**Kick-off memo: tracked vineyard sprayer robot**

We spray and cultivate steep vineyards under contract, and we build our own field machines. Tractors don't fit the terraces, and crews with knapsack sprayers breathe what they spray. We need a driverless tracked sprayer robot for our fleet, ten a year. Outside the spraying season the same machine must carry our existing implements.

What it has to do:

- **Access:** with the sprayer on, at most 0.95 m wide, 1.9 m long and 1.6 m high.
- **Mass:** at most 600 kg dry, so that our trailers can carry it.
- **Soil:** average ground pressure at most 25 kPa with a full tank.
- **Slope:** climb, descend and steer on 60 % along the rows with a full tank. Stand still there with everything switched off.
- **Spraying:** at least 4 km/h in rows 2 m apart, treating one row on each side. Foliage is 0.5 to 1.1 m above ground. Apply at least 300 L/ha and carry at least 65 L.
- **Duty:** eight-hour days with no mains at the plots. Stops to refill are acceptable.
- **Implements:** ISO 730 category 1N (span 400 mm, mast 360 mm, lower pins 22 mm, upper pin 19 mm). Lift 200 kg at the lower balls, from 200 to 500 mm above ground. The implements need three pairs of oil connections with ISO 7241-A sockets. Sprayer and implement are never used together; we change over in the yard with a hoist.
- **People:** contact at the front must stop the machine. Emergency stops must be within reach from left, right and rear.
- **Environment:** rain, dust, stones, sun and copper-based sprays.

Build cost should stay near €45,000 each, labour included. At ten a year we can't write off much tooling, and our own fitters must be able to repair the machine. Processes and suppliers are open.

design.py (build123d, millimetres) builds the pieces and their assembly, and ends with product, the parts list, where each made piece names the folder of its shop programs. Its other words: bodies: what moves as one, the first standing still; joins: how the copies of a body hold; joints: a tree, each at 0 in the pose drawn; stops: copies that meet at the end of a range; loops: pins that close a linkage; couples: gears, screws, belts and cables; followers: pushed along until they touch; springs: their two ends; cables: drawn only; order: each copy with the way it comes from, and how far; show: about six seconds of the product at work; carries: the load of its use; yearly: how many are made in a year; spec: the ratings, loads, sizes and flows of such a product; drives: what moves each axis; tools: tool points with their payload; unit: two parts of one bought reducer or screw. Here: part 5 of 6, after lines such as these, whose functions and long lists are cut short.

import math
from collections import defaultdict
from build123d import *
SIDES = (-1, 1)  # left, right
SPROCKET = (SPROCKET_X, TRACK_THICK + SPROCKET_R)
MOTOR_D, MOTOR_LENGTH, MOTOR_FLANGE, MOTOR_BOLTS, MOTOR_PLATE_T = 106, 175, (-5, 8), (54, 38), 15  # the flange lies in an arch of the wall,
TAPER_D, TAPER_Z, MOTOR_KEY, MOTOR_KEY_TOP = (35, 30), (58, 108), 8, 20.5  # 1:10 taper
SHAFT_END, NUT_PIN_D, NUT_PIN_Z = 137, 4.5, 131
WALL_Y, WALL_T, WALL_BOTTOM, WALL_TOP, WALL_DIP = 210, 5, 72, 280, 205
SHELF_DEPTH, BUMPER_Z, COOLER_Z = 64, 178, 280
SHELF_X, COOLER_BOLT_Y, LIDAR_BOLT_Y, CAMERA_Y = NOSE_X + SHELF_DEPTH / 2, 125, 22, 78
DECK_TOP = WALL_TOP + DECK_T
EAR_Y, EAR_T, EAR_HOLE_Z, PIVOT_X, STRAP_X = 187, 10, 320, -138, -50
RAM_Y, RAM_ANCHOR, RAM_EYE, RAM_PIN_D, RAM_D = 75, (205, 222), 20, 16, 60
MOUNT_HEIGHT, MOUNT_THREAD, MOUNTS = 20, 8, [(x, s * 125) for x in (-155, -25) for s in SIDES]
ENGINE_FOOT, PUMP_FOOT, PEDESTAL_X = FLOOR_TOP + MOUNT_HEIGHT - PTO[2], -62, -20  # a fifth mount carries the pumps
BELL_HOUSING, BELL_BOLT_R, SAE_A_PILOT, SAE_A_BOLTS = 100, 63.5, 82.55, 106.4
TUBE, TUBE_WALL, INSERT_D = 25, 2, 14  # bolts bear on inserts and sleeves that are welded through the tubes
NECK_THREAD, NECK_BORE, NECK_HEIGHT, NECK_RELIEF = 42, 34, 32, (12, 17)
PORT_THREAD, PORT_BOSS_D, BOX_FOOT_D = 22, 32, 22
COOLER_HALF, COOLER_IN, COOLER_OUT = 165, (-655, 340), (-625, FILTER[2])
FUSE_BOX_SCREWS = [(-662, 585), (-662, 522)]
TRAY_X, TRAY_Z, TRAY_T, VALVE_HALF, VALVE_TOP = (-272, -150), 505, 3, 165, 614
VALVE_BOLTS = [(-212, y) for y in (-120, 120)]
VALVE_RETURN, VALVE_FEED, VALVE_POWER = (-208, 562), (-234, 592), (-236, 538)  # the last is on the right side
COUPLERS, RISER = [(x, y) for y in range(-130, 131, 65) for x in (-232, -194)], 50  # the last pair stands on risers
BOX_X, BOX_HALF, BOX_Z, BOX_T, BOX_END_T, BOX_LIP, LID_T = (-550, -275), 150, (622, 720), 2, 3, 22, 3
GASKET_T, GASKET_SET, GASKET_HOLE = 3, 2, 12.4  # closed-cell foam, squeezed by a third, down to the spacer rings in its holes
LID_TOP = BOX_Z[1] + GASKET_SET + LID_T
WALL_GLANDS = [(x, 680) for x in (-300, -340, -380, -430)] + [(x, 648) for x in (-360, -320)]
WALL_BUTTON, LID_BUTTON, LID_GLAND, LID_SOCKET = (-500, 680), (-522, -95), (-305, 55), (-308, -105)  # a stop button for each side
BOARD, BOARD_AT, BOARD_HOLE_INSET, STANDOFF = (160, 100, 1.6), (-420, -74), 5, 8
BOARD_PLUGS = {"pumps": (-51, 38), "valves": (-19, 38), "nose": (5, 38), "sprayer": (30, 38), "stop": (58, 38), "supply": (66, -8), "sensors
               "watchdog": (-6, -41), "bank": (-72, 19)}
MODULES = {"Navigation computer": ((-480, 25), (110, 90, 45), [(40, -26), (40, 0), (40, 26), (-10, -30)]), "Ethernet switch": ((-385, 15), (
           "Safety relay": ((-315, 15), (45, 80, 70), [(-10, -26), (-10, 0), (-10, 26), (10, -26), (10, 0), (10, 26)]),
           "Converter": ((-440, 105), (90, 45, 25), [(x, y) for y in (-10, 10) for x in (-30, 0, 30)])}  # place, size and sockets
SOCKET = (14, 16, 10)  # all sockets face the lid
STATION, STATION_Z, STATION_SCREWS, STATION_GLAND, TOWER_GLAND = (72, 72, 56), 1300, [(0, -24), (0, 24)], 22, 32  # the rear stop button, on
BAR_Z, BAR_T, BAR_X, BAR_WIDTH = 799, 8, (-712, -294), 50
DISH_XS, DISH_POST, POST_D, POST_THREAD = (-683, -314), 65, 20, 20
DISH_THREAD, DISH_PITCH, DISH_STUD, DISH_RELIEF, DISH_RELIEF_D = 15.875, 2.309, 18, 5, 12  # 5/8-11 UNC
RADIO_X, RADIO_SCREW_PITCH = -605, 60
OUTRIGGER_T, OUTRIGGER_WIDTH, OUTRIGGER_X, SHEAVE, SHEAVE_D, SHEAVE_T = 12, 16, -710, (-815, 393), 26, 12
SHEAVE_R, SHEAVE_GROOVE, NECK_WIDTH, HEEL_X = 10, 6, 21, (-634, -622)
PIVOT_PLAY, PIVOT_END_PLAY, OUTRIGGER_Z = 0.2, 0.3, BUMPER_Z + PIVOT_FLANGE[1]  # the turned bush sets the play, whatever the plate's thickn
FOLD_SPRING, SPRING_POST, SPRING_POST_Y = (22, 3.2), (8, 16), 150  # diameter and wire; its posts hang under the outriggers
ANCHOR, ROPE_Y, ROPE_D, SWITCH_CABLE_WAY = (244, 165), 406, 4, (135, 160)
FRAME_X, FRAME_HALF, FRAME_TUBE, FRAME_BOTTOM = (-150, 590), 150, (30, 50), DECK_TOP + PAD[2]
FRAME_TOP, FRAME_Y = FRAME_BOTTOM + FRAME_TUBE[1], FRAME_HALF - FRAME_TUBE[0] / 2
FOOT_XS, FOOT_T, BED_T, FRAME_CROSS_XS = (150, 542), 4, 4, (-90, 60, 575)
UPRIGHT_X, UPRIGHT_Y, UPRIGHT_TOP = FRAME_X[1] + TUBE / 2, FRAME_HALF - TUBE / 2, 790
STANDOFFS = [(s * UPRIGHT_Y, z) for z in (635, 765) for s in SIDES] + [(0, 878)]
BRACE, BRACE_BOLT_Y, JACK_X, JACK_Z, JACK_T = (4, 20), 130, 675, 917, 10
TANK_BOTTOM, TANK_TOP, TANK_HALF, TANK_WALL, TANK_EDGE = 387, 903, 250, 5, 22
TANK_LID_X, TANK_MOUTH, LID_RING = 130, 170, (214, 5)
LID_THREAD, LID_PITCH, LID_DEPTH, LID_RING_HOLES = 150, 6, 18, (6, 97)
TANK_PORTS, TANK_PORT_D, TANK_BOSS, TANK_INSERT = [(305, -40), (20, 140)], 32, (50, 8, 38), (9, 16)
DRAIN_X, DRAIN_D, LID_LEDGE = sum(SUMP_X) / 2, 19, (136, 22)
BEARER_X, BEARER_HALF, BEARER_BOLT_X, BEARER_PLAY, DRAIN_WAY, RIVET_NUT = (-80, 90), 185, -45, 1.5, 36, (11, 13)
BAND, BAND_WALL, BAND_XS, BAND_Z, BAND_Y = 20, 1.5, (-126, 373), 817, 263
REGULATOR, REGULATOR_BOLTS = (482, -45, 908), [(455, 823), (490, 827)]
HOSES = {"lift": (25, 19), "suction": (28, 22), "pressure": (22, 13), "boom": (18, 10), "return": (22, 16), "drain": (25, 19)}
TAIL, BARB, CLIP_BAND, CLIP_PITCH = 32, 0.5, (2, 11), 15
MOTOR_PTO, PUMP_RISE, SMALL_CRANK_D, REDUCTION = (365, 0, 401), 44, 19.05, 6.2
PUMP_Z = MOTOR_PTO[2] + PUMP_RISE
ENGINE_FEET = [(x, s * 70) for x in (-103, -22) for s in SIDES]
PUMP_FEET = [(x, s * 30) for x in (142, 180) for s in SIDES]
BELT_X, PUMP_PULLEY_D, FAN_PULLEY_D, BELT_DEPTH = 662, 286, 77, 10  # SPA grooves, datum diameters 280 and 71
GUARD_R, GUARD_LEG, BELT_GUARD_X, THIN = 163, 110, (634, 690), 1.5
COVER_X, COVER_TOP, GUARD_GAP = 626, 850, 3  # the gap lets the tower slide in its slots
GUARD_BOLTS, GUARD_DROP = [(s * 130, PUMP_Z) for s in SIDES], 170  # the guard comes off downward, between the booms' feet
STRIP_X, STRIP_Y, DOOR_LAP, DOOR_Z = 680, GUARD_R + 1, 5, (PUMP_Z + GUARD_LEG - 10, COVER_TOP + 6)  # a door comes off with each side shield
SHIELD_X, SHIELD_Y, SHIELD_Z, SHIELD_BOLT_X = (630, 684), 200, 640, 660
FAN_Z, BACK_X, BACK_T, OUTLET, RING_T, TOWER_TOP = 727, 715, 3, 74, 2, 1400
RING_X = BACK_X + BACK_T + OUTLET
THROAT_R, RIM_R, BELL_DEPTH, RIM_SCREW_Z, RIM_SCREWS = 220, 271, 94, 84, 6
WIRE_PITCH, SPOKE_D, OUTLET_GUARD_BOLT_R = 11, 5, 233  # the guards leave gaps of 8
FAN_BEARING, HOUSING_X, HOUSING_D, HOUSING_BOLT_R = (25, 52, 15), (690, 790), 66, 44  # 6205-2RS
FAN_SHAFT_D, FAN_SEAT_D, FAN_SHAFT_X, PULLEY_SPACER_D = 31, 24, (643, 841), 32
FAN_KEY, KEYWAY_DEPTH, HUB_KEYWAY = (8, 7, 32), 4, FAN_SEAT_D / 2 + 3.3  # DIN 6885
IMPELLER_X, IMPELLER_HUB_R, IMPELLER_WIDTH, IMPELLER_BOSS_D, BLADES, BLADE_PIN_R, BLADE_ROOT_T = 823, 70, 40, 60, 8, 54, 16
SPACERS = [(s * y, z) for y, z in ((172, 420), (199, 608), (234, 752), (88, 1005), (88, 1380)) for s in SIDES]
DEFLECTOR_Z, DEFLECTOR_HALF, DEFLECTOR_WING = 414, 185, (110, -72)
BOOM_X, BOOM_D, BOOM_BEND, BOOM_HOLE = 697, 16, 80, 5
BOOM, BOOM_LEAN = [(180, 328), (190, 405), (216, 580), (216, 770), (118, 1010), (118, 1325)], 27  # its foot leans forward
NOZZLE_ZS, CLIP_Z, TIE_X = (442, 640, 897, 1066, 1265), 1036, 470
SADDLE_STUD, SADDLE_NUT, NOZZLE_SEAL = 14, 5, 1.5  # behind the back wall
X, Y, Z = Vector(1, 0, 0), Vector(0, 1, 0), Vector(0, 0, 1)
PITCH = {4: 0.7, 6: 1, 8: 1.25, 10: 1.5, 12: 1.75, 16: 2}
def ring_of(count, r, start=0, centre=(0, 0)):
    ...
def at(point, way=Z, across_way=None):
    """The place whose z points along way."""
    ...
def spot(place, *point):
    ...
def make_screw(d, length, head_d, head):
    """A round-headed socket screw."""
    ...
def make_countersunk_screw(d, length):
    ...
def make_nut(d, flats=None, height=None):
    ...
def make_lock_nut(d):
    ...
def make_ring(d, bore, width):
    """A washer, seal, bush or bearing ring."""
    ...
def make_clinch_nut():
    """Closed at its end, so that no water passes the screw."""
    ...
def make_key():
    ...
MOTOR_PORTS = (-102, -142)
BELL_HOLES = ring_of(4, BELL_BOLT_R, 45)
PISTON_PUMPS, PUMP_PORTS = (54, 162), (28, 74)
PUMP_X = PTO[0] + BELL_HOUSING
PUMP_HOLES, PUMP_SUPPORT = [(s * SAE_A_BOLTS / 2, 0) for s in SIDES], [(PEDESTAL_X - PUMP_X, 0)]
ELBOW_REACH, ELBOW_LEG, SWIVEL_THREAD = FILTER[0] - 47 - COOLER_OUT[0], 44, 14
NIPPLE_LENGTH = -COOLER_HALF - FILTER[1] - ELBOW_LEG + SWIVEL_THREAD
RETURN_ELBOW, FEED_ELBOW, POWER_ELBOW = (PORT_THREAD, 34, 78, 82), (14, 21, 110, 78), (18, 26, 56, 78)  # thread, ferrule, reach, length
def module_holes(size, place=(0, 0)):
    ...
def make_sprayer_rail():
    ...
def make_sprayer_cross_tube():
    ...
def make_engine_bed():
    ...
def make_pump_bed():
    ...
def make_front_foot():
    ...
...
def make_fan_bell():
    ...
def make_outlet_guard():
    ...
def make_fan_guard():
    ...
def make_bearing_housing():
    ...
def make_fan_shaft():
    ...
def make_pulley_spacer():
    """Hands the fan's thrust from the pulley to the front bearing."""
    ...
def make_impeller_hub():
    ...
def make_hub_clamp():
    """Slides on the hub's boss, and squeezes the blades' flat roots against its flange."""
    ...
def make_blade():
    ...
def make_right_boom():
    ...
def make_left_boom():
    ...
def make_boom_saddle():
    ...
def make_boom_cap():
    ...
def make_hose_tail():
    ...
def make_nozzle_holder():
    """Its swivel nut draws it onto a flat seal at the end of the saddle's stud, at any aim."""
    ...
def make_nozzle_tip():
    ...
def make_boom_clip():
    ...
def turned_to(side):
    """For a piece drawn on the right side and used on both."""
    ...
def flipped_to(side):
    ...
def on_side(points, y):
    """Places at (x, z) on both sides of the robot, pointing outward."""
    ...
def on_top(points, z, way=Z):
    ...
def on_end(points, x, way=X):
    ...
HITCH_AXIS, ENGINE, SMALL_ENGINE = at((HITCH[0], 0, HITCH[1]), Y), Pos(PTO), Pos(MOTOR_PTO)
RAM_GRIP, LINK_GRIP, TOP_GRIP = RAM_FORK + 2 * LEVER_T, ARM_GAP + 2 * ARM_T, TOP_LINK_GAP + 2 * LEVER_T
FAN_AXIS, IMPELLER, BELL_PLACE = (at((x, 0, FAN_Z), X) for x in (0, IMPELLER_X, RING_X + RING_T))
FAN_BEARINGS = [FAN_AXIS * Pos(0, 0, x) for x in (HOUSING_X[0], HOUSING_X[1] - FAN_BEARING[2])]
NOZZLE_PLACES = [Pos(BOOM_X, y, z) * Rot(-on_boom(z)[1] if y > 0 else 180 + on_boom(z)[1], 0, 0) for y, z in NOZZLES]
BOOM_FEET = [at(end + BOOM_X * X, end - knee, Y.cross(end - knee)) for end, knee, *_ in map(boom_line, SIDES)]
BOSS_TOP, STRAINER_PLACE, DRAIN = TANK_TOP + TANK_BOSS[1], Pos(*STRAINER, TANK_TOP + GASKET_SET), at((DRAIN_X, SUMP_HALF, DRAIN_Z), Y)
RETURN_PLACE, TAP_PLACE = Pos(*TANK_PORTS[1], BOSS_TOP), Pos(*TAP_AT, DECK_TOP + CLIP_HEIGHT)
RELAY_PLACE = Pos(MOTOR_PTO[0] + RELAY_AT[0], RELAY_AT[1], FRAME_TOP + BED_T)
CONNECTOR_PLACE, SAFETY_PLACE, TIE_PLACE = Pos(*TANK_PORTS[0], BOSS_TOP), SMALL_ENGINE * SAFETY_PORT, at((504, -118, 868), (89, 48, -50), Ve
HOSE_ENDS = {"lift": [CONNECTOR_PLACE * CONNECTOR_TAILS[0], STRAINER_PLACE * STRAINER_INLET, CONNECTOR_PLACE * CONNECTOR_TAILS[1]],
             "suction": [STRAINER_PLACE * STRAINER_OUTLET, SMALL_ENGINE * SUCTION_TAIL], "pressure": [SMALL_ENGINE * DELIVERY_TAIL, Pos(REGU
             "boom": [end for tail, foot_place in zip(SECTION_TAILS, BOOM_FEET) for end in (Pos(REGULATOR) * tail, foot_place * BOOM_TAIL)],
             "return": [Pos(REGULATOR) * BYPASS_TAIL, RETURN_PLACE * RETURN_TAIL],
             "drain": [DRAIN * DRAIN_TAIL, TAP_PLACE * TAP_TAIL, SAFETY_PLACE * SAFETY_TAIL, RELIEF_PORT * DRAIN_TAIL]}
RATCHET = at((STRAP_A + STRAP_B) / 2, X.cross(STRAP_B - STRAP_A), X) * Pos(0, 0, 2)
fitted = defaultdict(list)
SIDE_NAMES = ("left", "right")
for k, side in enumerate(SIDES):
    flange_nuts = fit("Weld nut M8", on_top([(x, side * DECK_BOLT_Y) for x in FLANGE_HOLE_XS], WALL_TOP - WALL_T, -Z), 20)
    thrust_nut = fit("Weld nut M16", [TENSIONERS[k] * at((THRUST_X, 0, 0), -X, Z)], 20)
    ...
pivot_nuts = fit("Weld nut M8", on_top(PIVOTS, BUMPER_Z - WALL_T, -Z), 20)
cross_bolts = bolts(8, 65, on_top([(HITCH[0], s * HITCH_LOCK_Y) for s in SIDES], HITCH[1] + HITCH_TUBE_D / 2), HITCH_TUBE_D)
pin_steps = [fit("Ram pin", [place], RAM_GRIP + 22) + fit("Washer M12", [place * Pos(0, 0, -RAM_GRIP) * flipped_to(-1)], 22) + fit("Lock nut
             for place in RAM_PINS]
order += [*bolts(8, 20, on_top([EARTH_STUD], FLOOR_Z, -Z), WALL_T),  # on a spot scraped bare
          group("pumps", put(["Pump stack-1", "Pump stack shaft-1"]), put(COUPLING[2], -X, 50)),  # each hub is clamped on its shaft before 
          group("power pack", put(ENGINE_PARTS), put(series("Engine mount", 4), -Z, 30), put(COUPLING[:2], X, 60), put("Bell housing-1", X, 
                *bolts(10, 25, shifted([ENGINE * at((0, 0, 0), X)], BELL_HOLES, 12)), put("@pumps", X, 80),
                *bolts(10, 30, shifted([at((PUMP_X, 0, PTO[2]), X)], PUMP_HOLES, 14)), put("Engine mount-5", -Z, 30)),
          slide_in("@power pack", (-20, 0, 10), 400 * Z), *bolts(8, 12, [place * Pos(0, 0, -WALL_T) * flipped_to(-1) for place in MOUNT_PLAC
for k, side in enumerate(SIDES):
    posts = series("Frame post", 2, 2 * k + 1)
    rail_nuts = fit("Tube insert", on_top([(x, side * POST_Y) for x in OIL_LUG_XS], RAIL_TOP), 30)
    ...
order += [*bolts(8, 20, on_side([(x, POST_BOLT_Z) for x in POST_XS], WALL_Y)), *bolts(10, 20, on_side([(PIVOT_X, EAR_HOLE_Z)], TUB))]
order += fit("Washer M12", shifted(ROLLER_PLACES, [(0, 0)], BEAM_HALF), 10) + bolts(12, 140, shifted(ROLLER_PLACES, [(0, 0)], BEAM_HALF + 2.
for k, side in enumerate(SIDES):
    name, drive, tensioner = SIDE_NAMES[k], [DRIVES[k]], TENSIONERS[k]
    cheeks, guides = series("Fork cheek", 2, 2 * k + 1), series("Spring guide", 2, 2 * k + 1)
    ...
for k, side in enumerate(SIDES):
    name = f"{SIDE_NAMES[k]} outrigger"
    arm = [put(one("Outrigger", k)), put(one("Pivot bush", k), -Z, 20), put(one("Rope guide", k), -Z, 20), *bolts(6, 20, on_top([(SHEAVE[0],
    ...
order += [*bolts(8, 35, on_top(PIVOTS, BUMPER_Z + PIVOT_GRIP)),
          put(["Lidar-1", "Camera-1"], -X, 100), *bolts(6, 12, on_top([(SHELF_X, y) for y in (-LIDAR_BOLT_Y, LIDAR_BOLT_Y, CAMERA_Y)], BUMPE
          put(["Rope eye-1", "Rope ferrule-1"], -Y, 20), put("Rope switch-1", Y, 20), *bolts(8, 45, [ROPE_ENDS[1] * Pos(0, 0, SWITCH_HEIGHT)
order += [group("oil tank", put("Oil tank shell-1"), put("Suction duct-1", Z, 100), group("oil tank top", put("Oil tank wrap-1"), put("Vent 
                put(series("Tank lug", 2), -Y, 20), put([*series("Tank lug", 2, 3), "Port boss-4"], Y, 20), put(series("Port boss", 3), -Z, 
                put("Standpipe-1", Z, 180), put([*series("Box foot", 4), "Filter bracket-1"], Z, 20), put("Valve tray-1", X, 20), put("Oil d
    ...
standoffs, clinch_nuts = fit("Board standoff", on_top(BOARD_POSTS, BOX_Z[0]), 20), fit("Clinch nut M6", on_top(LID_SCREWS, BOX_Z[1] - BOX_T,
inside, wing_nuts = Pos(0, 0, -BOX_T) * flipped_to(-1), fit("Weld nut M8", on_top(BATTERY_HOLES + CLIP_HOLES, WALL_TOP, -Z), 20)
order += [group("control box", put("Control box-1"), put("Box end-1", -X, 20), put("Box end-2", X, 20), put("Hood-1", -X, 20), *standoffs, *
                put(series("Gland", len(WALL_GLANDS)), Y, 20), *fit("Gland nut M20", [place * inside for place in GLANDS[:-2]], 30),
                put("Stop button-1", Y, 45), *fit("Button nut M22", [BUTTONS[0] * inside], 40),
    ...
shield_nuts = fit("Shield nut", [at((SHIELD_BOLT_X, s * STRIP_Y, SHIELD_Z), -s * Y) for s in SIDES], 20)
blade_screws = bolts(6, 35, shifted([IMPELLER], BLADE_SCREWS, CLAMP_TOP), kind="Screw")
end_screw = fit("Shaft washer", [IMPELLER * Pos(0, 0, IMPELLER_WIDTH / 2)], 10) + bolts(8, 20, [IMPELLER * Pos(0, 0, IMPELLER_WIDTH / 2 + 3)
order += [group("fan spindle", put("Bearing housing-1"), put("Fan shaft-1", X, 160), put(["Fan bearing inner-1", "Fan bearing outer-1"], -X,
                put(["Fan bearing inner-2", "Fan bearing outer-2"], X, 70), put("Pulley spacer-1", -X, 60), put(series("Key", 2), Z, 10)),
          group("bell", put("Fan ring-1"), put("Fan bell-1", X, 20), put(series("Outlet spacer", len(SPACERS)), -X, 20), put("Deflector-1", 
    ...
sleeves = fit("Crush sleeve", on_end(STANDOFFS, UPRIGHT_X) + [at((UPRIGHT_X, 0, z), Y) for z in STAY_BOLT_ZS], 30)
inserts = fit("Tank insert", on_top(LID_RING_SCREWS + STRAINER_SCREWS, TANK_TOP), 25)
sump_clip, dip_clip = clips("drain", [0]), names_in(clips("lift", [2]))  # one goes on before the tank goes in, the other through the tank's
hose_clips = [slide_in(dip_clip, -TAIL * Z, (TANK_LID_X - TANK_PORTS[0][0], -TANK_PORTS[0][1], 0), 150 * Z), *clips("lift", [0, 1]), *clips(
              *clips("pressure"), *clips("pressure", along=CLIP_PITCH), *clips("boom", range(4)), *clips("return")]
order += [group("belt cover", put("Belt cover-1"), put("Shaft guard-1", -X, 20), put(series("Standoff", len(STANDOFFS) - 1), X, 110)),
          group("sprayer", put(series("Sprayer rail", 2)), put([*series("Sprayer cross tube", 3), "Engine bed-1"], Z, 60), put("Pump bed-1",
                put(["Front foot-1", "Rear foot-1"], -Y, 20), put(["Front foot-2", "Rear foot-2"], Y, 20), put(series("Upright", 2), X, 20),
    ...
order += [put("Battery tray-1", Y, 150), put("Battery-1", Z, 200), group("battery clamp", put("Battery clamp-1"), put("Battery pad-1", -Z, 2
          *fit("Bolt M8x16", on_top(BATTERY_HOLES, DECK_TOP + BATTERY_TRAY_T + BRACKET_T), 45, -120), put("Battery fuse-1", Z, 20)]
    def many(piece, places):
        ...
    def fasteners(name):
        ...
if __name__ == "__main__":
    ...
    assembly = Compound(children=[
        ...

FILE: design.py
        *many(make_sprayer_rail(), [Pos(0, s * FRAME_Y, FRAME_TOP - FRAME_TUBE[1] / 2) for s in SIDES]),  # Sprayer rail
        *many(make_sprayer_cross_tube(), [Pos(x, 0, FRAME_TOP - FRAME_TUBE[1] / 2) for x in FRAME_CROSS_XS]),  # Sprayer cross tube
        Pos(MOTOR_PTO[0], 0, FRAME_BOTTOM) * make_engine_bed(),  # Engine bed-1
        Pos(MOTOR_PTO[0], 0, FRAME_TOP) * make_pump_bed(),  # Pump bed-1
        *many(make_front_foot(), [Pos(FOOT_XS[0], s * FRAME_HALF, DECK_TOP) * turned_to(s) for s in SIDES]),  # Front foot
        *many(make_rear_foot(), [Pos(FOOT_XS[1], s * FRAME_HALF, DECK_TOP) * turned_to(s) for s in SIDES]),  # Rear foot
        *many(make_upright(), [Pos(UPRIGHT_X, s * UPRIGHT_Y, 0) for s in SIDES]),  # Upright
        Pos(UPRIGHT_X, 0, 0) * make_king_post(),  # King post-1
        *many(make_crush_sleeve(), fitted["Crush sleeve"]),  # Crush sleeve
        Pos(FRAME_X[1], 0, 0) * make_bulkhead(),  # Bulkhead-1
        *many(make_standoff(), on_end(STANDOFFS, UPRIGHT_X + TUBE / 2)),  # Standoff
        Pos(0, 0, FRAME_TOP) * make_tank_bearer(),  # Tank bearer-1
        Pos() * make_spray_tank(),  # Spray tank-1
        Pos(TANK_LID_X, 0, LID_RING_TOP) * make_lid_ring(),  # Lid ring-1
        Pos(TANK_LID_X, 0, TANK_TOP + GASKET_SET) * make_ring_gasket(),  # Ring gasket-1
        Pos(TANK_LID_X, 0, LID_RING_TOP) * make_tank_lid(),  # Tank lid-1
        Pos(TANK_LID_X, 0, LID_RING_TOP - LID_LEDGE[1]) * make_filling_sieve(),  # Filling sieve-1
        *many(make_tank_insert(), fitted["Tank insert"]),  # Tank insert
        *many(make_tank_boss(), on_top(TANK_PORTS, TANK_TOP)),  # Tank boss
        CONNECTOR_PLACE * make_tank_connector(),  # Tank connector-1
        RETURN_PLACE * make_return_connector(),  # Return connector-1
        *many(make_drain_tail(), [DRAIN, RELIEF_PORT]),  # Drain tail
        TAP_PLACE * make_drain_tap(),  # Drain tap-1
        STRAINER_PLACE * make_strainer(),  # Strainer-1
        *many(make_hose_clip(28), fitted["Hose clip 28"]),  # Hose clip 28
        *many(make_hose_clip(25), fitted["Hose clip 25"]),  # Hose clip 25
        *many(make_hose_clip(22), fitted["Hose clip 22"]),  # Hose clip 22
        *many(make_hose_clip(18), fitted["Hose clip 18"]),  # Hose clip 18
        TIE_PLACE * make_hose_tie(),  # Hose tie-1
        *many(make_rail_tie(), [Pos(TIE_X, 0, 0) * turned_to(s) for s in SIDES]),  # Rail tie
        Pos(STRAP_X, 0, 0) * make_tank_strap(),  # Tank strap-1
        RATCHET * make_ratchet(),  # Ratchet-1
        *many(make_band_side(), [Pos(0, s * BAND_Y, BAND_Z) for s in SIDES]),  # Band side
        *many(make_band_end(), [Pos(x, 0, BAND_Z) for x in BAND_XS]),  # Band end
        Pos() * make_band_stay(),  # Band stay-1
        Pos() * make_band_brace(),  # Band brace-1
        Pos(REGULATOR) * make_regulator(),  # Regulator-1
        Pos(REGULATOR) * Pos(GAUGE_X, 0, 37) * make_gauge(),  # Gauge-1
        *many(make_tap_handle(), [Pos(REGULATOR) * Pos(x, 0, z) for x, z in ((SECTION_XS[0], 20), (SECTION_XS[1], 20), (GAUGE_X - 10, 96))]),  # Tap handle
        *many(make_valve_coil(), [Pos(REGULATOR) * Pos(x, 45, 0) for x in SECTION_XS]),  # Valve coil
        SMALL_ENGINE * make_small_crankcase(),  # Small crankcase-1
        SMALL_ENGINE * make_small_cowl(),  # Small cowl-1
        SMALL_ENGINE * make_small_fuel_tank(),  # Small fuel tank-1
        SMALL_ENGINE * Pos(-100, -50, 204) * make_small_fuel_cap(),  # Small fuel cap-1
        SMALL_ENGINE * make_small_silencer(),  # Small silencer-1
        SMALL_ENGINE * make_small_crankshaft(),  # Small crankshaft-1
        RELAY_PLACE * make_stop_relay(),  # Stop relay-1
        SMALL_ENGINE * make_spray_pump(),  # Spray pump-1
        SAFETY_PLACE * make_safety_valve(),  # Safety valve-1
        SMALL_ENGINE * make_reducer_pinion(),  # Reducer pinion-1
        SMALL_ENGINE * Pos(0, 0, PUMP_RISE) * make_spray_pump_shaft(),  # Spray pump shaft-1
        SMALL_ENGINE * Pos(158, 0, PUMP_RISE + 106) * make_oil_pot(),  # Oil pot-1
        SMALL_ENGINE * Pos(158, 0, PUMP_RISE + 106) * make_oil_pot_cap(),  # Oil pot cap-1
        Pos(BELT_X, 0, PUMP_Z) * make_pump_pulley(),  # Pump pulley-1
        Pos(BELT_X, 0, FAN_Z) * make_fan_pulley(),  # Fan pulley-1
        Pos(BELT_X, 0, PUMP_Z) * make_belt(),  # Belt-1
        Pos(0, 0, PUMP_Z) * make_guard_band(),  # Guard band-1
        Pos(BELT_GUARD_X[1], 0, PUMP_Z) * make_guard_back(),  # Guard back-1
        *many(make_guard_spacer(), on_end(GUARD_BOLTS, BELT_GUARD_X[1] + THIN)),  # Guard spacer
        Pos() * make_belt_cover(),  # Belt cover-1
        Pos(COVER_X, 0, PUMP_Z) * make_shaft_guard(),  # Shaft guard-1
        *many(make_guard_strip(), [Pos(0, s * (STRIP_Y + BACK_T / 2), 0) for s in SIDES]),  # Guard strip
        *many(make_guard_door(), [Pos(0, s * (DOOR_Y - THIN / 2), 0) for s in SIDES]),  # Guard door
        *many(make_side_shield(), [Pos(0, s * (SHIELD_Y + THIN), SHIELD_Z) * flipped_to(s) for s in SIDES]),  # Side shield
        *many(make_shield_spacer(), on_side([(SHIELD_BOLT_X, SHIELD_Z)], DOOR_Y)),  # Shield spacer
        Pos(BACK_X, 0, 0) * make_back_wall(),  # Back wall-1
        Pos(BACK_X - TUBE / 2, 0, 0) * make_mast(),  # Mast-1
        Pos(0, 0, JACK_Z) * make_jack_lug(),  # Jack lug-1
        Pos(RING_X, 0, 0) * make_fan_ring(),  # Fan ring-1
        *many(make_outlet_spacer(), on_end(SPACERS, BACK_X + BACK_T)),  # Outlet spacer
        Pos(BACK_X + BACK_T, 0, DEFLECTOR_Z) * make_deflector(),  # Deflector-1
        Pos(BACK_X + BACK_T, 0, SPACERS[-1][1] + 6) * make_tower_cap(),  # Tower cap-1
        BELL_PLACE * make_fan_bell(),  # Fan bell-1
        BELL_PLACE * Pos(0, 0, RIM_SCREW_Z) * make_fan_guard(),  # Fan guard-1
        at((RING_X - (SPOKE_D + 1) / 2, 0, FAN_Z), -X) * make_outlet_guard(),  # Outlet guard-1
        FAN_AXIS * make_bearing_housing(),  # Bearing housing-1
        FAN_AXIS * make_fan_shaft(),  # Fan shaft-1
        *many(make_ring(33.6, FAN_BEARING[0], FAN_BEARING[2]), FAN_BEARINGS),  # Fan bearing inner
        *many(make_ring(FAN_BEARING[1], 34.2, FAN_BEARING[2]), FAN_BEARINGS),  # Fan bearing outer
        *many(make_key(), [FAN_AXIS * Pos(0, FAN_SEAT_D / 2 - KEYWAY_DEPTH, x) for x in KEY_XS]),  # Key
        FAN_AXIS * make_pulley_spacer(),  # Pulley spacer-1
        IMPELLER * make_impeller_hub(),  # Impeller hub-1
        IMPELLER * Pos(0, 0, BLADE_ROOT_T / 2) * make_hub_clamp(),  # Hub clamp-1
        *many(make_blade(), [IMPELLER * Rot(0, 0, k * 360 / BLADES) for k in range(BLADES)]),  # Blade
        Pos(BOOM_X, 0, 0) * make_left_boom(),  # Left boom-1
        Pos(BOOM_X, 0, 0) * make_right_boom(),  # Right boom-1
        *many(make_boom_saddle(), NOZZLE_PLACES),  # Boom saddle
        *many(make_boom_cap(), [Pos(BOOM_X, s * BOOM[-1][0], BOOM[-1][1]) for s in SIDES]),  # Boom cap
        *many(make_hose_tail(), BOOM_FEET),  # Hose tail
        *many(make_nut(G_QUARTER, 17, SADDLE_NUT), fitted["Saddle nut"]),  # Saddle nut
        *many(make_ring(11, BOOM_HOLE, NOZZLE_SEAL), fitted["Nozzle seal"]),  # Nozzle seal
        *many(make_nozzle_holder(), [place * Pos(BACK_X + BACK_T - BOOM_X, 0, 0) for place in NOZZLE_PLACES]),  # Nozzle holder
        *many(make_nozzle_tip(), [place * Pos(BACK_X + BACK_T - BOOM_X, 0, 0) for place in NOZZLE_PLACES]),  # Nozzle tip
        Pos(BOOM_X, BOOM[-1][0], CLIP_Z) * make_boom_clip(),  # Boom clip-1
        *fasteners("Bolt M6x12"),  # Bolt M6x12
        *fasteners("Bolt M6x16"),  # Bolt M6x16
        *fasteners("Bolt M6x20"),  # Bolt M6x20
        *fasteners("Bolt M8x12"),  # Bolt M8x12
        *fasteners("Bolt M8x16"),  # Bolt M8x16
        *fasteners("Bolt M8x20"),  # Bolt M8x20
        *fasteners("Bolt M8x35"),  # Bolt M8x35
        *fasteners("Bolt M8x40"),  # Bolt M8x40
        *fasteners("Bolt M8x45"),  # Bolt M8x45
        *fasteners("Bolt M8x65"),  # Bolt M8x65
        *fasteners("Bolt M10x12"),  # Bolt M10x12
        *fasteners("Bolt M10x20"),  # Bolt M10x20
        *fasteners("Bolt M10x25"),  # Bolt M10x25
        *fasteners("Bolt M10x30"),  # Bolt M10x30
        *fasteners("Bolt M12x25"),  # Bolt M12x25
        *fasteners("Bolt M16x110"),  # Bolt M16x110
        *fasteners("Screw M3x6"),  # Screw M3x6
        *fasteners("Screw M4x8"),  # Screw M4x8
        *fasteners("Screw M6x35"),  # Screw M6x35
        *fasteners("Screw M6x80"),  # Screw M6x80
        *fasteners("Screw M6x90"),  # Screw M6x90
        *fasteners("Screw M12x110"),  # Screw M12x110
        *fasteners("Screw M12x140"),  # Screw M12x140
        *fasteners("Screw M12x180"),  # Screw M12x180
        *many(make_lock_nut(6), fitted["Lock nut M6"]),  # Lock nut M6
        *many(make_lock_nut(8), fitted["Lock nut M8"]),  # Lock nut M8
        *many(make_lock_nut(12), fitted["Lock nut M12"]),  # Lock nut M12
        *many(make_ring(RIVET_NUT[0], 8, RIVET_NUT[1]), fitted["Rivet nut M8"]),  # Rivet nut M8
        *many(make_nut(8), fitted["Nut M8"]),  # Nut M8
        *many(make_nut(16), fitted["Nut M16"]),  # Nut M16
        *many(make_nut(8, 14, 6.5), fitted["Weld nut M8"]),  # Weld nut M8
        *many(make_nut(8, 14, 6.5), fitted["Shield nut"]),  # Shield nut
        *many(make_nut(16, 24, 13), fitted["Weld nut M16"]),  # Weld nut M16
        *many(make_nut(20, 25, 5), fitted["Gland nut M20"]),  # Gland nut M20
        *many(make_nut(22, 27, 6), fitted["Button nut M22"]),  # Button nut M22
        *many(make_clinch_nut(), fitted["Clinch nut M6"]),  # Clinch nut M6
        *many(make_ring(4.2, 3, STANDOFF), fitted["Board standoff"]),  # Board standoff
        *many(make_ring(12, 6.4, GASKET_SET), fitted["Spacer ring"]),  # Spacer ring
        *many(make_ring(16, 8.4, 1.6), fitted["Washer M8"]),  # Washer M8
        *many(make_ring(24, 13, 2.5), fitted["Washer M12"]),  # Washer M12
        *many(make_ring(34, 8.4, 3), fitted["Shaft washer"]),  # Shaft washer
        *many(make_countersunk_screw(8, 55), fitted["Countersunk screw M8x55"]),  # Countersunk screw M8x55
        *many(make_screw(6, 16, 10.5, 3.3), fitted["Tank screw"]),  # Tank screw
    ])


def made(material, finish, *threads):
    return {"material": material, "finish": finish, **({"threads": [t for group_of in threads for t in group_of]} if threads else {})}


def bought(name, finish, grams, *threads, **more):
    return {"bought": name, "finish": finish, "grams": grams, **({"threads": [t for group_of in threads for t in group_of]} if threads else {}), **more}


def thread(axis, d, centres, span, pitch=None, male=False):
    """Threads along an axis, from the first end of the span to the second."""
    k = "xyz".index(axis)
    return [{"male": male, "d": d, "pitch": pitch or PITCH[d], "from": [*c[:k], span[0], *c[k:]], "to": [*c[:k], span[1], *c[k:]]} for c in centres]


def stud(d, span, pitch=1.5, axis="z"):
    return thread(axis, d, MIDDLE, span, pitch, True)


MIDDLE = [(0, 0)]
STEEL, STAINLESS, ALUMINIUM, C45 = "mild steel S235", "stainless steel 304", "aluminium 6061-T6", "steel C45"
BLACK, ZINC, DARK = "#1d1e21 paint", "zinc steel", "#26272a plastic"
PAINTED = ["Floor", "Left wall", "Right wall", "Cross tube", "Nose shelf", "Deck", "Beam", "Fork cheek", "Fork back", "Slider", "Guide tube", "Thrust plate", "Track skid", "Hitch boss",
           "Lift arm", "Lift lever", "Ram lug", "Tail bar", "Top link lug", "Link rack", "Battery tray", "Battery clamp", "Guard tube", "Frame post", "Top rail", "Frame bracket",
           "Oil tank shell", "Oil tank wrap", "Fuel tank shell", "Fuel tank wrap", "Tank lug", "Port boss", "Filter bracket", "Valve tray", "Control box", "Box lid", "Hood", "Drum",
           "Aerial bar", "Ear", "Box foot", "Rope lug", "Motor plate", "Pump pedestal", "Beam web", "Tube insert", "Fuel cradle", "Box end"]
GALVANISED = ["Sprayer rail", "Sprayer cross tube", "Engine bed", "Pump bed", "Front foot", "Rear foot", "Upright", "King post", "Bulkhead", "Band side", "Band end", "Band stay", "Band brace", "Crush sleeve"]
BRIGHT = ["Standoff", "Guard band", "Guard back", "Guard spacer", "Side shield", "Shield spacer", "Back wall", "Mast", "Fan ring", "Outlet spacer", "Deflector", "Tower cap", "Fan bell", "Fan shaft",
          "Belt cover", "Shaft guard", "Pulley spacer", "Guard strip", "Guard door", "Jack lug"]
MADE = {
    **{name: made(STEEL, BLACK) for name in PAINTED}, **{name: made(STEEL, ZINC) for name in GALVANISED}, **{name: made(STAINLESS, STAINLESS) for name in BRIGHT},
    "Roller": made(C45, BLACK), "Idler": made(C45, BLACK), "Sprocket hub": made(C45, BLACK), "Sprocket": made("wear steel 450 HB", BLACK),
    "Roller axle": made(C45, ZINC), "Idler axle": made(C45, ZINC), "Plunger": made(C45, ZINC), "Hitch pin": made(C45, ZINC), "Wheel spacer": made(C45, ZINC),
    **{name: made("structural steel S355", BLACK) for name in ("Ram beam", "Rock tube", "Left lower link", "Right lower link", "Outrigger")},
    "Spring guide": made(STEEL, ZINC), "Pivot post": made(C45, ZINC), "Pivot bush": made("acetal (POM)", DARK), "Hub clamp": made(ALUMINIUM, ALUMINIUM),
    **{name: made("foam", "black rubber") for name in ("Lid gasket", "Ring gasket", "Battery pad")},  # closed-cell EPDM
    "Hub cap": made(ALUMINIUM, BLACK), "Bearing housing": made(ALUMINIUM, ALUMINIUM), "Impeller hub": made(ALUMINIUM, ALUMINIUM),
    "Dish post": made(ALUMINIUM, ALUMINIUM, stud(DISH_THREAD, (DISH_POST + DISH_STUD, DISH_POST + DISH_RELIEF), DISH_PITCH)),
    **{name: made(STEEL, BLACK, stud(NECK_THREAD, (NECK_HEIGHT, NECK_RELIEF[1]), 2)) for name in ("Filler neck", "Standpipe")},
    **{name: made(STEEL, "steel") for name in ("Suction duct", "Vent pipe")},  # bare, inside the oil tank
    "Deck pad": made("rubber EPDM", "#55565a plastic"), "Rope guide": made(ALUMINIUM, BLACK),
    "Tank bearer": made("acacia", "#2e2a26 paint"), "Spray tank": made("HDPE", "#027747 plastic"), "Blade": made("PA12", DARK),
    "Left boom": made("copper", "copper"), "Right boom": made("copper", "copper"), "Drive board": made("FR4", "green"),
}
ENGINE_NAME = "two-cylinder petrol engine 27 hp, 3600 rpm, with silencer, and injection control unit that starts, throttles and stops it over CAN"
MOTOR_NAME = "orbital hydraulic wheel motor 200 cm3 with spring brake and Hall speed sensor 5 V"
PUMP_NAME = "tandem variable hydraulic piston pump 2 x 8 cm3 with charge pump and gear sections 9 and 3 cm3, 12 V solenoids"
RAM_NAME = "double-acting hydraulic cylinder 50 x 20 with load-holding valve and stroke sensor"
SMALL_ENGINE_NAME = "single-cylinder petrol engine 4 kW, 3600 rpm, recoil start"
SPRAY_PUMP_NAME = "three-diaphragm spray pump 30 L/min 2.5 MPa with 6.2:1 reducer gearbox and through shaft"
REGULATOR_NAME = "brass pressure regulator 2.5 MPa with two 12 V section valves"
COUPLING_NAME, COUPLER_NAME, FILTER_NAME = "claw coupling size 28, clamping hubs", "hydraulic quick coupler ISO 7241-A with dust cap", "spin-on oil filter 10 micron with head"
BANK_NAME = "sectional hydraulic valve bank, 4 outlets, power outlet, hitch and brake valves, 12 V, with CAN coil driver"
HOOK_NAME, LINCH_NAME, STATION_NAME = "weld-on lower link hook, category 1, with catch ball", "linch pin 6 mm DIN 11023", "emergency stop button in a sealed box, two break contacts"
DISH_NAME, STRAP_NAME, EYE_NAME, NOZZLE_NAME = "RTK GNSS antenna", "ratchet strap 25 mm with bolt-on ends", "rope eye bolt M8 with swaged ferrule", "brass double anti-drip nozzle with swivel nut G 1/4, hollow cone 0.6 L/min at 1.5 MPa"
GUARD_THREADS = [{"male": False, "d": 6, "pitch": 1, "from": [RIM_R * x, RIM_R * y, 0], "to": [(RIM_R - 13) * x, (RIM_R - 13) * y, 0]} for x, y in ring_of(RIM_SCREWS, 1)]
SAFETY_THREADS = [{"male": False, "d": G_HALF, "pitch": 1.814, "from": list(SAFETY_PORT.position), "to": list(spot(SAFETY_PORT, 0, 0, -SAFETY_THREAD))}]
BOUGHT = {
    "Track": bought("rubber track 180 x 60 x 41 with steel inserts and cords", "black rubber", 18500, material="rubber"),
    "Wheel bearing inner": {"bought": "BEARING 6204"}, "Wheel bearing outer": {"bought": "BEARING 6204"},
    "Fan bearing inner": {"bought": "BEARING 6205"}, "Fan bearing outer": {"bought": "BEARING 6205"},
    "Wheel seal": bought("radial shaft seal 30 x 47 x 7 NBR", "black rubber", 12, material="rubber NBR"),
    "Recoil spring": bought("die spring ISO 10243 40 x 152, extra heavy, 168 N/mm, fitted at 129", "#d9b514 paint", 640, material="spring steel"),
    "Fold spring": bought("extension spring 3.2 x 22 x 240, 64 coils, 2.5 N/mm, initial tension 55 N, fitted at 308", ZINC, 250, material="spring steel"),
    "Spring post": bought("shoulder screw ISO 7379 8 x 16, M6", ZINC, 13, stud(6, (-SPRING_POST[1] - 11, -SPRING_POST[1]), PITCH[6])),
    "Track motor": bought(MOTOR_NAME, BLACK, 16500), "Motor shaft": bought(MOTOR_NAME, "steel", 900, stud(20, (SHAFT_END, TAPER_Z[1]))),
    "Castle nut": bought("castle nut M20x1.5 with flange", ZINC, 80, thread("z", 20, MIDDLE, (0, 22), 1.5)),
    "Spring pin": bought("slotted spring pin ISO 8752 4.5 x 32", "blackened steel", 3), "Tube plug": bought("ribbed plug for 27 mm tube", DARK, 5, material="LDPE"),
    "Grommet": bought("grommet for a 20 mm hole", "black rubber", 2, material="rubber EPDM"),
    "Hitch bush": bought("self-lubricating flanged bronze bush 25 x 32 x 30, flange 38 x 4", "phosphor bronze", 93, material="phosphor bronze"),
    "Ram barrel": bought(RAM_NAME, BLACK, 3400), "Ram rod": bought(RAM_NAME, "chrome", 700),
    "Ram pin": bought(f"shoulder screw {RAM_PIN_D} x {RAM_GRIP}, M12", ZINC, 112, stud(12, (-RAM_GRIP - 20, -RAM_GRIP), PITCH[12])),
    "Top link pin": bought("top link pin 19, category 1, with head and cross hole", ZINC, 195), "Link pin": bought("clevis pin 16 with head and cross hole", ZINC, 100),
    "Linch pin": bought(LINCH_NAME, ZINC, 9), "Linch ring": bought(LINCH_NAME, ZINC, 6), "Top link": bought("top link, category 1, 680 to 980", BLACK, 3300),
    "Link hook": bought(HOOK_NAME, BLACK, 1300, material="structural steel S355"), "Link ball": bought(HOOK_NAME, ZINC, 220),
    "Pipe clip": bought("snap-in pipe clip 34", DARK, 22, material="PP"),
    "Fuel pick-up": bought("fuel pick-up pipe M22x1.5 with strainer and normally closed valve 12 V 8 W", "brass", 380, stud(PORT_THREAD, (-13, 0))),
    "Engine block": bought(ENGINE_NAME, "#6e7073 paint", 35300, thread("x", 10, BELL_HOLES, (0, -20)), thread("z", 8, MOUNTS, (ENGINE_FOOT, -88))),
    "Engine shroud": bought(ENGINE_NAME, DARK, 8500), "Rocker cover": bought(ENGINE_NAME, "#8d8a84 paint", 350), "Cylinder baffle": bought(ENGINE_NAME, ZINC, 250),
    "Silencer": bought(ENGINE_NAME, "#2f2c2e paint", 5500), "Crankshaft": bought(ENGINE_NAME, "steel", 500),
    "Engine mount": bought("rubber buffer 40 x 20, M8 stud and thread", "black rubber", 75, thread("z", 8, MIDDLE, (0, MOUNT_THREAD)), stud(8, (MOUNT_HEIGHT + 14, MOUNT_HEIGHT), 1.25)),

    "Engine coupling": bought(COUPLING_NAME, "steel", 700), "Pump coupling": bought(COUPLING_NAME, "steel", 720), "Coupling spider": bought(COUPLING_NAME, "#d9541e plastic", 30),
    "Bell housing": bought("bell housing, engine to SAE A", ALUMINIUM, 1100, thread("x", 10, PUMP_HOLES, (BELL_HOUSING, BELL_HOUSING - 20))),
    "Pump stack": bought(PUMP_NAME, "#3a3d42 paint", 22600, thread("z", 8, PUMP_SUPPORT, (PUMP_FOOT, PUMP_FOOT + 17))), "Pump stack shaft": bought(PUMP_NAME, "steel", 260),
    "Battery": bought("AGM starter battery 12 V 30 Ah", DARK, 9800), "Battery fuse": bought("battery terminal clamp with 100 A fuse and cover", "#c8262b plastic", 90),
    "Filler cap": bought("vented filler cap M42x2 with roll-over valve", DARK, 45, thread("z", NECK_THREAD, MIDDLE, (-13, 0), 2)),
    "Sight glass": bought("oil sight glass M22x1.5 with seal", ALUMINIUM, 22, stud(PORT_THREAD, (-13, 0))), "Spiral wrap": bought("spiral hose guard 32", DARK, 5, material="HDPE", flexible=True),
    "Oil drain valve": bought("oil drain valve M22x1.5 with cap, for a screw-on hose", ZINC, 110, stud(PORT_THREAD, (-13, 0))),
    "Filter head": bought(FILTER_NAME, ALUMINIUM, 480, *[thread("x", PORT_THREAD, MIDDLE, (s * 47, s * 31), 1.5) for s in SIDES], thread("y", 8, [(s * 21, 2) for s in SIDES], (25, 10))),
    "Filter can": bought(FILTER_NAME, "#eceae4 paint", 750),
    "Filter elbow": bought("adjustable hydraulic elbow M22x1.5 with swivel nut", ZINC, 330, stud(PORT_THREAD, (-13, 0)),
                           thread("x", PORT_THREAD, [(0, ELBOW_REACH)], (ELBOW_LEG, ELBOW_LEG - SWIVEL_THREAD), 1.5)),
    "Cooler nipple": bought("hydraulic double nipple M22x1.5", ZINC, 95, stud(PORT_THREAD, (-13, 0)), stud(PORT_THREAD, (NIPPLE_LENGTH, NIPPLE_LENGTH - SWIVEL_THREAD))),
    "Coupler riser": bought("hydraulic extension M18x1.5", ZINC, 115, stud(18, (-13, 0)), thread("z", 18, MIDDLE, (RISER, RISER - 15), 1.5)), "Valve driver": bought(BANK_NAME, DARK, 350),
    "Hose end": bought("crimped hose end M22x1.5, DN 19", ZINC, 260, stud(PORT_THREAD, (-13, 0))),
    "Return elbow": bought("crimped hose elbow M22x1.5, DN 19", ZINC, 420, stud(PORT_THREAD, (-13, 0))), "Feed elbow": bought("crimped hose elbow M14x1.5, DN 8", ZINC, 170, stud(FEED_ELBOW[0], (-13, 0))),
    "Power elbow": bought("crimped hose elbow M18x1.5, DN 12", ZINC, 260, stud(POWER_ELBOW[0], (-13, 0))),
    "Oil cooler": bought("oil cooler with fan 12 V 80 W and relay", BLACK, 7500, thread("z", 8, [(SHELF_X, s * COOLER_BOLT_Y) for s in SIDES], (COOLER_Z, COOLER_Z + 16)),
                         thread("y", PORT_THREAD, [COOLER_IN, COOLER_OUT], (-COOLER_HALF, 16 - COOLER_HALF), 1.5), thread("y", 6, FUSE_BOX_SCREWS, (-COOLER_HALF, 14 - COOLER_HALF))),
    "Fuse box": bought("fuse box 12 V with minus bar and battery isolator switch 100 A", DARK, 700),
    "Valve bank": bought(BANK_NAME, "#34363a paint", 15000, thread("z", 18, COUPLERS, (VALVE_TOP, VALVE_TOP - 15), 1.5),
                         thread("z", 8, VALVE_BOLTS, (TRAY_Z + TRAY_T, TRAY_Z + TRAY_T + 16)), thread("y", PORT_THREAD, [VALVE_RETURN], (-VALVE_HALF, 16 - VALVE_HALF), 1.5),
                         thread("y", FEED_ELBOW[0], [VALVE_FEED], (-VALVE_HALF, 16 - VALVE_HALF), 1.5), thread("y", POWER_ELBOW[0], [VALVE_POWER], (VALVE_HALF, VALVE_HALF - 16), 1.5)),
    "Quick coupler": bought(COUPLER_NAME, ZINC, 240, stud(18, (-13, 0))), "Dust cap": bought(COUPLER_NAME, "#c8262b plastic", 8),
    "Dish base": bought(DISH_NAME, "#3c3f42 plastic", 280, thread("z", DISH_THREAD, MIDDLE, (0, 22), DISH_PITCH)), "Dish dome": bought(DISH_NAME, "#f1f1ee plastic", 120),
    "Radio": bought("RTK receiver and remote-stop radio 12 V 6 W with aerials", DARK, 650, thread("z", 6, [(s * RADIO_SCREW_PITCH / 2, 0) for s in SIDES], (0, -12))),
    **{piece: bought(name, finish, grams, thread("z", 4, module_holes(MODULES[piece][1]), (0, 9))) for piece, name, finish, grams in (
        ("Navigation computer", "fanless navigation computer with inertial unit 12 V 15 W", ALUMINIUM, 600), ("Ethernet switch", "Ethernet switch, 5 ports, 12 V 2 W", "#31527d paint", 160),
        ("Safety relay", "two-channel safety relay 12 V 20 A", "#e3b81c plastic", 260), ("Converter", "DC converter 9-18 V to 12 V 5 A", ALUMINIUM, 200))},
    "Gland": bought("cable gland M20x1.5 with a seal to suit its cables", DARK, 14, stud(20, (-10, 0))), "Service socket": bought("sealed service socket M20x1.5 with cap", "#2b62c4 plastic", 25, stud(20, (-10, 0))),
    "Stop button": bought("emergency stop button 22 mm, two break contacts", "#c8262b plastic", 70, stud(22, (-38, 0))),
    "Stop station": bought(STATION_NAME, "#e3b81c plastic", 210, thread("z", 6, STATION_SCREWS, (0, 12))), "Station button": bought(STATION_NAME, "#c8262b plastic", 25),
    "Stop relay": bought("sealed changeover relay 12 V 2 W with mounting tab", DARK, 45),
    "Lidar": bought("scanning lidar 12 V 4 W with a slow field, and a stop field on two switching outputs", DARK, 280, thread("z", 6, [(0, s * LIDAR_BOLT_Y) for s in SIDES], (0, 12))),
    "Camera": bought("sealed Ethernet camera 12 V 2 W", DARK, 130, thread("z", 6, MIDDLE, (0, 12))),
    "Rope eye": bought(EYE_NAME, ZINC, 45, stud(8, (-EAR_T, 0), 1.25)), "Rope ferrule": bought(EYE_NAME, "#d8261c plastic", 6),
    "Rope switch": bought("pull-rope emergency switch, set at 100 N, that trips at 130 N and on 6 mm of slack, with tensioner, two break contacts", "#e3b81c plastic", 320),
    "Tank lid": bought("sprayer tank screw lid 150 with seal and breather", "#77757a plastic", 190, stud(LID_THREAD, (-LID_DEPTH, 0), LID_PITCH), material="PP"),
    "Lid ring": bought("threaded flange ring for lid 150", "#77757a plastic", 150, thread("z", LID_THREAD, MIDDLE, (0, -LID_DEPTH - 2), LID_PITCH), material="PP"),
    "Tank connector": bought("45 degree tank connector M32x1.5 with seal and two hose tails 19", DARK, 24, stud(TANK_PORT_D, (-16, 0)), material="PP"),
    "Return connector": bought("elbow tank connector M32x1.5 with seal, hose tail 16 and open return lance", DARK, 85, stud(TANK_PORT_D, (-16, 0)), material="PP"),
    "Tank boss": bought("spin-weld boss M32x1.5", DARK, 12, thread("z", TANK_PORT_D, MIDDLE, (TANK_BOSS[1], -TANK_WALL - 3), 1.5), material="HDPE"),
    "Drain tail": bought("spin-weld hose tail 19", DARK, 5, material="HDPE"), "Drain tap": bought("ball tap with hose tails 19", DARK, 70, material="PP"),
    "Tank insert": bought("closed-end stainless rivet nut M6", STAINLESS, 5, thread("z", 6, MIDDLE, (GASKET_SET, 2 - TANK_INSERT[1]))),
    "Filling sieve": bought("filling sieve for lid 150", "#77757a plastic", 75, material="PP"), "Rail tie": bought("cable tie 4.8 x 300", DARK, 2, material="PA6"),
    "Hose tie": bought("cable tie 4.8 x 160", DARK, 1, material="PA6"),
    **{f"Hose clip {d}": bought(f"worm-drive hose clip {d} x 9", STAINLESS, 14) for d, _ in HOSES.values()},
    "Strainer": bought("suction strainer 50 mesh with hose elbows", DARK, 420, material="PP"),
    "Tank strap": bought(STRAP_NAME, "#5d5650 fabric", 95, material="fabric"), "Ratchet": bought(STRAP_NAME, "#3b8fc4 paint", 190),
    "Regulator": bought(REGULATOR_NAME, "brass", 1900, thread("y", 6, REGULATOR_HOLES, (REGULATOR_BACK, REGULATOR_BACK - 14)), thread("z", G_QUARTER, [(GAUGE_X, 0)], (37, 25), 1.337)),
    "Gauge": bought("pressure gauge 4 MPa with bleed tap, G 1/4", "#e8e6e2 paint", 260, stud(G_QUARTER, (-11, 0), 1.337)),
    "Tap handle": bought("wing handle for 8 mm spindle", "#d23528 plastic", 6, material="PA6"), "Valve coil": bought(REGULATOR_NAME, DARK, 140),
    "Small crankcase": bought(SMALL_ENGINE_NAME, ALUMINIUM, 9300, thread("x", 8, REDUCER_HOLES, (0, -16)), thread("z", 8, ENGINE_FEET, (-100, -84))),
    "Small cowl": bought(SMALL_ENGINE_NAME, "#9c1424 paint", 2900), "Small fuel tank": bought(SMALL_ENGINE_NAME, "#dcdcd0 paint", 1100), "Small fuel cap": bought(SMALL_ENGINE_NAME, "chrome", 90),
    "Small silencer": bought(SMALL_ENGINE_NAME, BLACK, 1700), "Small crankshaft": bought(SMALL_ENGINE_NAME, "steel", 210),
    "Spray pump": bought(SPRAY_PUMP_NAME, "#2a2a2d paint", 11000, thread("z", 8, PUMP_FEET, (-50, -34)), SAFETY_THREADS), "Reducer pinion": bought(SPRAY_PUMP_NAME, "steel", 320),
    "Spray pump shaft": bought(SPRAY_PUMP_NAME, "steel", 1650), "Oil pot": bought(SPRAY_PUMP_NAME, "#b4692a plastic", 60), "Oil pot cap": bought(SPRAY_PUMP_NAME, DARK, 20),
    "Safety valve": bought("brass safety valve G 1/2, 40 L/min, set at 2.5 MPa, with hose tail 19", "brass", 240, stud(G_HALF, (1 - SAFETY_THREAD, 0), 1.814)),
    "Pump pulley": bought("V-pulley SPA 280 with taper bush 25", "cast iron", 4200), "Fan pulley": bought("V-pulley SPA 71 with taper bush 24", "cast iron", 540),
    "Belt": bought("cogged V-belt XPA 1157", "black rubber", 130, material="rubber"), "Key": bought("parallel key DIN 6885 A 8 x 7 x 32", "steel", 13),
    "Fan guard": bought("wire fan guard 540", ZINC, 1800, GUARD_THREADS), "Outlet guard": bought("wire fan guard 440 with four eyes", ZINC, 900),
    "Boom saddle": bought("brass brazing saddle 16 x G 1/4", "brass", 60, stud(G_QUARTER, (BACK_X + BACK_T + SADDLE_STUD - BOOM_X, BACK_X - BOOM_X), 1.337, "x"), material="brass CW617N"),
    "Boom cap": bought("copper end cap 16", "copper", 12, material="copper"), "Hose tail": bought("brass elbow hose tail 10, brazing socket 16", "brass", 45, material="brass CW617N"),
    "Saddle nut": bought("brass lock nut G 1/4", "brass", 5, thread("z", G_QUARTER, MIDDLE, (0, SADDLE_NUT), 1.337)), "Nozzle seal": bought("flat seal 5 x 11 x 1.5 FKM", "black rubber", 0.2, material="rubber"),
    "Nozzle holder": bought(NOZZLE_NAME, "brass", 190, thread("x", G_QUARTER, MIDDLE, (SADDLE_NUT + 1, SADDLE_STUD + NOZZLE_SEAL), 1.337)), "Nozzle tip": bought(NOZZLE_NAME, "#e5b4c0 plastic", 2),
    "Boom clip": bought("pipe clip 16", DARK, 18, material="PP"),
    **{name: {"bought": "ISO4017 " + name.split()[1]} for name in fitted if name.startswith("Bolt")},
    **{name: {"bought": {"M3": "ISO7045 ", "M4": "ISO7380 "}.get(name[6:8], "ISO4762 ") + name[6:], "finish": "blackened steel"} for name in fitted if name.startswith("Screw")},
    "Screw M12x140": {"bought": "ISO4762 M12x140", "finish": ZINC},
    **{f"Lock nut M{d}": {"bought": f"ISO7040 M{d}"} for d in (6, 8, 12)}, **{f"Nut M{d}": {"bought": f"ISO4032 M{d}"} for d in (8, 16)},
    "Rivet nut M8": bought("flush rivet nut M8", ZINC, 4, thread("z", 8, MIDDLE, (0, RIVET_NUT[1]))),
    **{f"Weld nut M{d}": bought(f"weld nut DIN 929 M{d}", "steel", grams, thread("z", d, MIDDLE, (0, height)), material=STEEL) for d, height, grams in ((8, 6.5, 6), (16, 13, 29))},
    "Gland nut M20": bought("gland lock nut M20x1.5", DARK, 3, thread("z", 20, MIDDLE, (0, 5), 1.5)), "Button nut M22": bought("ring nut M22x1.5", DARK, 4, thread("z", 22, MIDDLE, (0, 6), 1.5)),
    "Clinch nut M6": bought("blind self-clinching nut M6", ZINC, 5, thread("z", 6, MIDDLE, (-0.9, 7.5))), "Board standoff": {"bought": "STANDOFF M3x8"},
    **{f"Washer M{d}": {"bought": f"ISO7089 M{d}"} for d in (8, 12)}, "Spacer ring": bought(f"stainless spacer ring 6.4 x 12 x {GASKET_SET}", STAINLESS, 1),
    "Shield nut": bought("stainless weld nut DIN 929 M8", STAINLESS, 6, thread("z", 8, MIDDLE, (0, 6.5)), material=STAINLESS), "Shaft washer": bought("shaft end washer 8.4 x 34 x 3", ZINC, 20),
    "Countersunk screw M8x55": {"bought": "ISO10642 M8x55"}, "Tank screw": {"bought": "ISO7380 M6x16", "finish": STAINLESS, "material": STAINLESS},
}


def cable(d, finish, points, first=None, last=None, end_on="chassis", start_on="chassis"):
    """A hose or cable through points; first and last are its directions at the ends."""
    points = [Vector(p) for p in points]
    legs = [b - a for a, b in zip(points, points[1:])]
    ways = [first or legs[0], *[a * b.length / a.length + b * a.length / b.length for a, b in zip(legs, legs[1:])], last or legs[-1]]
    on = [start_on, *["chassis"] * (len(points) - 2), end_on]
    return {"d": d, "finish": finish, "through": [[body, list(p), list(way.normalized())] for body, p, way in zip(on, points, ways)]}


def hose(kind, finish, points, k=0):
    """One of a kind of spray hose, pushed home on a tail at each end."""
    start, end = HOSE_ENDS[kind][2 * k:2 * k + 2]
    free = cable(HOSES[kind][0], finish, [spot(start, 0, 0, TAIL), *points, spot(end, 0, 0, TAIL)], start.z_axis.direction, -end.z_axis.direction)
    first, *_, last = free["through"]
    return {**free, "through": [["chassis", list(start.position), first[2]], *free["through"], ["chassis", list(end.position), last[2]]]}


def strand(k, trunk):
    """One of four cables that are tied along a trunk."""
    return [Vector(p) + Vector(((1, 1, 1), (1, -1, -1), (-1, 1, -1), (-1, -1, 1))[k]) * 2.6 for p in trunk]


def through_gland(k):
    x, z = WALL_GLANDS[k]
    return [(x, y, z) for y in (BOX_HALF - 30, BOX_HALF - 12, BOX_HALF + 14, BOX_HALF + 28)]


def plug(name, shift=0):
    return BOARD_AT[0] + BOARD_PLUGS[name][0] + shift, BOARD_AT[1] + BOARD_PLUGS[name][1], BOX_Z[0] + STANDOFF + BOARD[2] + 12


def socket(name, k, rise=0):
    """The floor of a module's socket, or a point above it."""
    (x, y), size, sockets = MODULES[name]
    return x + sockets[k][0], y + sockets[k][1], BOX_Z[0] + BOX_T + size[2] - SOCKET[2] + rise


def patch_lead(d, finish, start, end, top):
    """An arch from one socket to another."""
    return cable(d, finish, [start, (*[(a + b) / 2 for a, b in zip(start[:2], end[:2])], top), end], Z, -Z)


def from_board(name, gland, shift=0):
    """Up from a plug and over the modules, toward a gland."""
    x, y, z = plug(name, shift)
    return [(x, y, z), (x + 3, y + 14, 682), (max(WALL_GLANDS[gland][0] - 12, x) if gland > 1 else -352, 45 + shift, 694 + shift)]


RUBBER, CLEAR, RED = "black rubber", "#e9edf2 plastic", "#d8261c plastic"
ROPE_R, ROPE_Z, OUTRIGGERS = SHEAVE_R + ROPE_D / 2 + 0.4, OUTRIGGER_Z - SHEAVE_T / 2, [f"{name} outrigger" for name in SIDE_NAMES]
COMPUTER, SWITCH, RELAY, CONVERTER = MODULES
ROPE_SIDES = [[(ANCHOR[0] - reach, s * ROPE_Y, ANCHOR[1]), (SHEAVE[0], s * (SHEAVE[1] + ROPE_R), ROPE_Z), (SHEAVE[0] - ROPE_R, s * SHEAVE[1], ROPE_Z)] for s, reach in zip(SIDES, (68, 120))]
PORT_XS = [PUMP_X + x + port for x in PISTON_PUMPS for port in PUMP_PORTS]
MOTOR_PORT_YS = [-WALL_Y - MOTOR_PORTS[0], -WALL_Y - MOTOR_PORTS[1], WALL_Y + MOTOR_PORTS[1], WALL_Y + MOTOR_PORTS[0]]
MOTOR_TOP, MOTOR_END_Y = SPROCKET[1] + MOTOR_D / 2 - 3, WALL_Y - MOTOR_LENGTH - 8
MOTOR_HOSES = [[(-119, -151, 176), (-36, -185, 160), (170, -180, 150), (300, -128, 128)],  # side by side between cross tube and ram beam, then over the case drains
               [(-73, -151, 182), (10, -188, 182), (172, -168, 174), (300, -90, 135)],
               [(-17, -136, 182), (50, -166, 182), (170, -137, 174), (244, -25, 162), (315, 52, 140)],
               [(26, -123, 182), (83, -145, 182), (157, -117, 176), (216, -10, 168), (300, 85, 145)]]
BANK_LINE = [(-176, 522), (-141, 510), (-120, 464), (-120, 400), (-125, 312)]  # from the valves down between the sprayer's rails
FRONT_TRUNK = [*through_gland(2), (-402, 200, 664), (-445, 192, 622), (-520, 186, 596), (-600, 182, 590), (-636, 178, 558)]
NOSE_TRUNK = [(-640, 177, 480), (-622, 176, 385), (-616, 170, 280), (-612, 140, 228)]
SENSOR_TRUNK = [*through_gland(4), (-384, 200, 638), (-445, 203, 620), (-520, 197, 596), (-592, 192, 586), (-624, 178, 552), (-628, 175, 480), (-610, 175, 385), (-604, 170, 284), (-607, 140, 242)]
BANK_TRUNK = [*through_gland(5), (-298, 196, 640), (-245, 186, 638), (-186, 184, 640)]
REAR_TRUNK = [*through_gland(1), (-318, 200, 664), (-262, 194, 622), (-180, 190, 580), (-128, 167, 510), (-121, 112, 420), (-121, 102, 340)]
KEEL_TRUNK = [(-121, 102, 275), (-112, 92, 180), (-80, 54, 140), (-20, 45, 136), (70, 45, 136)]
TANK_TRUNK = [*through_gland(0), (-272, 200, 700), (-244, 172, 758), (-226, 166, 812), (-184, 164, 866), (-135, 164, 896), (-70, 168, 913), (20, 176, 912), (250, 175, 912), (350, 170, 913)]
WING_LINE = [(185, 203, 296), (150, 203, 291), (110, 203, 290), (0, 205, 290), (-72, 207, 290), (-100, 192, 290), (-113, 160, 293), (-130, 128, 270)]  # along the wing, and down in front of the deck
RADIO_WAY = [(RADIO_X + 74, -20, BAR_Z - 28), (-500, -6, 777), (-478, -2, 777), (-350, -2, 777), (-335, -2, 777), (-308, 24, 782), *[(*LID_GLAND, LID_TOP + z) for z in (28, 8, -8)]]
BOOM_HOSES = [[(400, -70, 760), (390, -115, 660), (384, -155, 544), (392, -170, 454)], [(506, -40, 780), (428, -14, 684), (404, -2, 550), (396, 52, 476), (407, 146, 426)]]

# Supply: the 12 V 30 Ah battery, charged at 25 A by the main engine, feeds the isolator through its terminal fuse (100 A). From there: the starter with the engine's control unit,
#   the control box (fused 25 A) and the cooler fan (7 A, fused 10 A). Both return through their cables to the fuse box's minus bar, and from there by a lead of 10 mm2 to the earth stud.
#   In the box: the converter (12 V 5 A), with a lead each to computer, switch, radio, lidar and camera (29 W); the safety relay (20 A) for the drive board's valve rail.
# The board's outputs are protected high-side switches that report a short or an open coil; a wire that chafes on the frame drops its coil. The controller can open the safety relay too.
# Track motors: four pump solenoids (1.2 A each), board outputs 1 to 4, pump cable. Their spring brakes: brake valve, output 5, valve cable, then the brake hose.
# Hitch ram: two valve coils, outputs 6 and 7, valve cable. Tool outlets: the valve bank's own driver (2.4 A), fed from the valve rail at the board's bank plug, and ordered over CAN.
# Encoders: two Hall speed sensors and the ram's stroke sensor, board inputs 1 to 5, speed and ram cables.
# Main engine: output 8 is its control unit's run signal and opens the fuel valve; starter and throttle are ordered over CAN. Cooler fan: its relay on output 9, fan cable.
# Section valves: outputs 10 and 11. Sprayer engine: output 12 holds the stop relay, whose break contact earths the magneto.
# The three stop buttons, rope switch, radio stop and the lidar's stop field lie in series in both channels of the safety relay: the valve rail drops, the pumps centre, the brakes close and the engines stop.
# The sprayer's four cables have in-line plugs above the tank, and a bridging plug stands in for the rear stop button when the sprayer is off
# The CAN pair runs from the computer through the board's CAN plug and the valve bank's driver to the main engine's control unit; a TVS array at that plug guards both lines.
# Lidar, camera and service socket: Ethernet switch. GNSS antennas: receiver, which reaches the computer through the lid.
cables = [
    # Safety wire
    *[cable(ROPE_D, RED, side[:2], -X, -X, arm) for arm, side in zip(OUTRIGGERS, ROPE_SIDES)],
    *[cable(ROPE_D, RED, side[1:], -X, -s * Y, arm, arm) for s, arm, side in zip(SIDES, OUTRIGGERS, ROPE_SIDES)],
    cable(ROPE_D, RED, [side[2] for side in ROPE_SIDES], None, None, *OUTRIGGERS[::-1]),
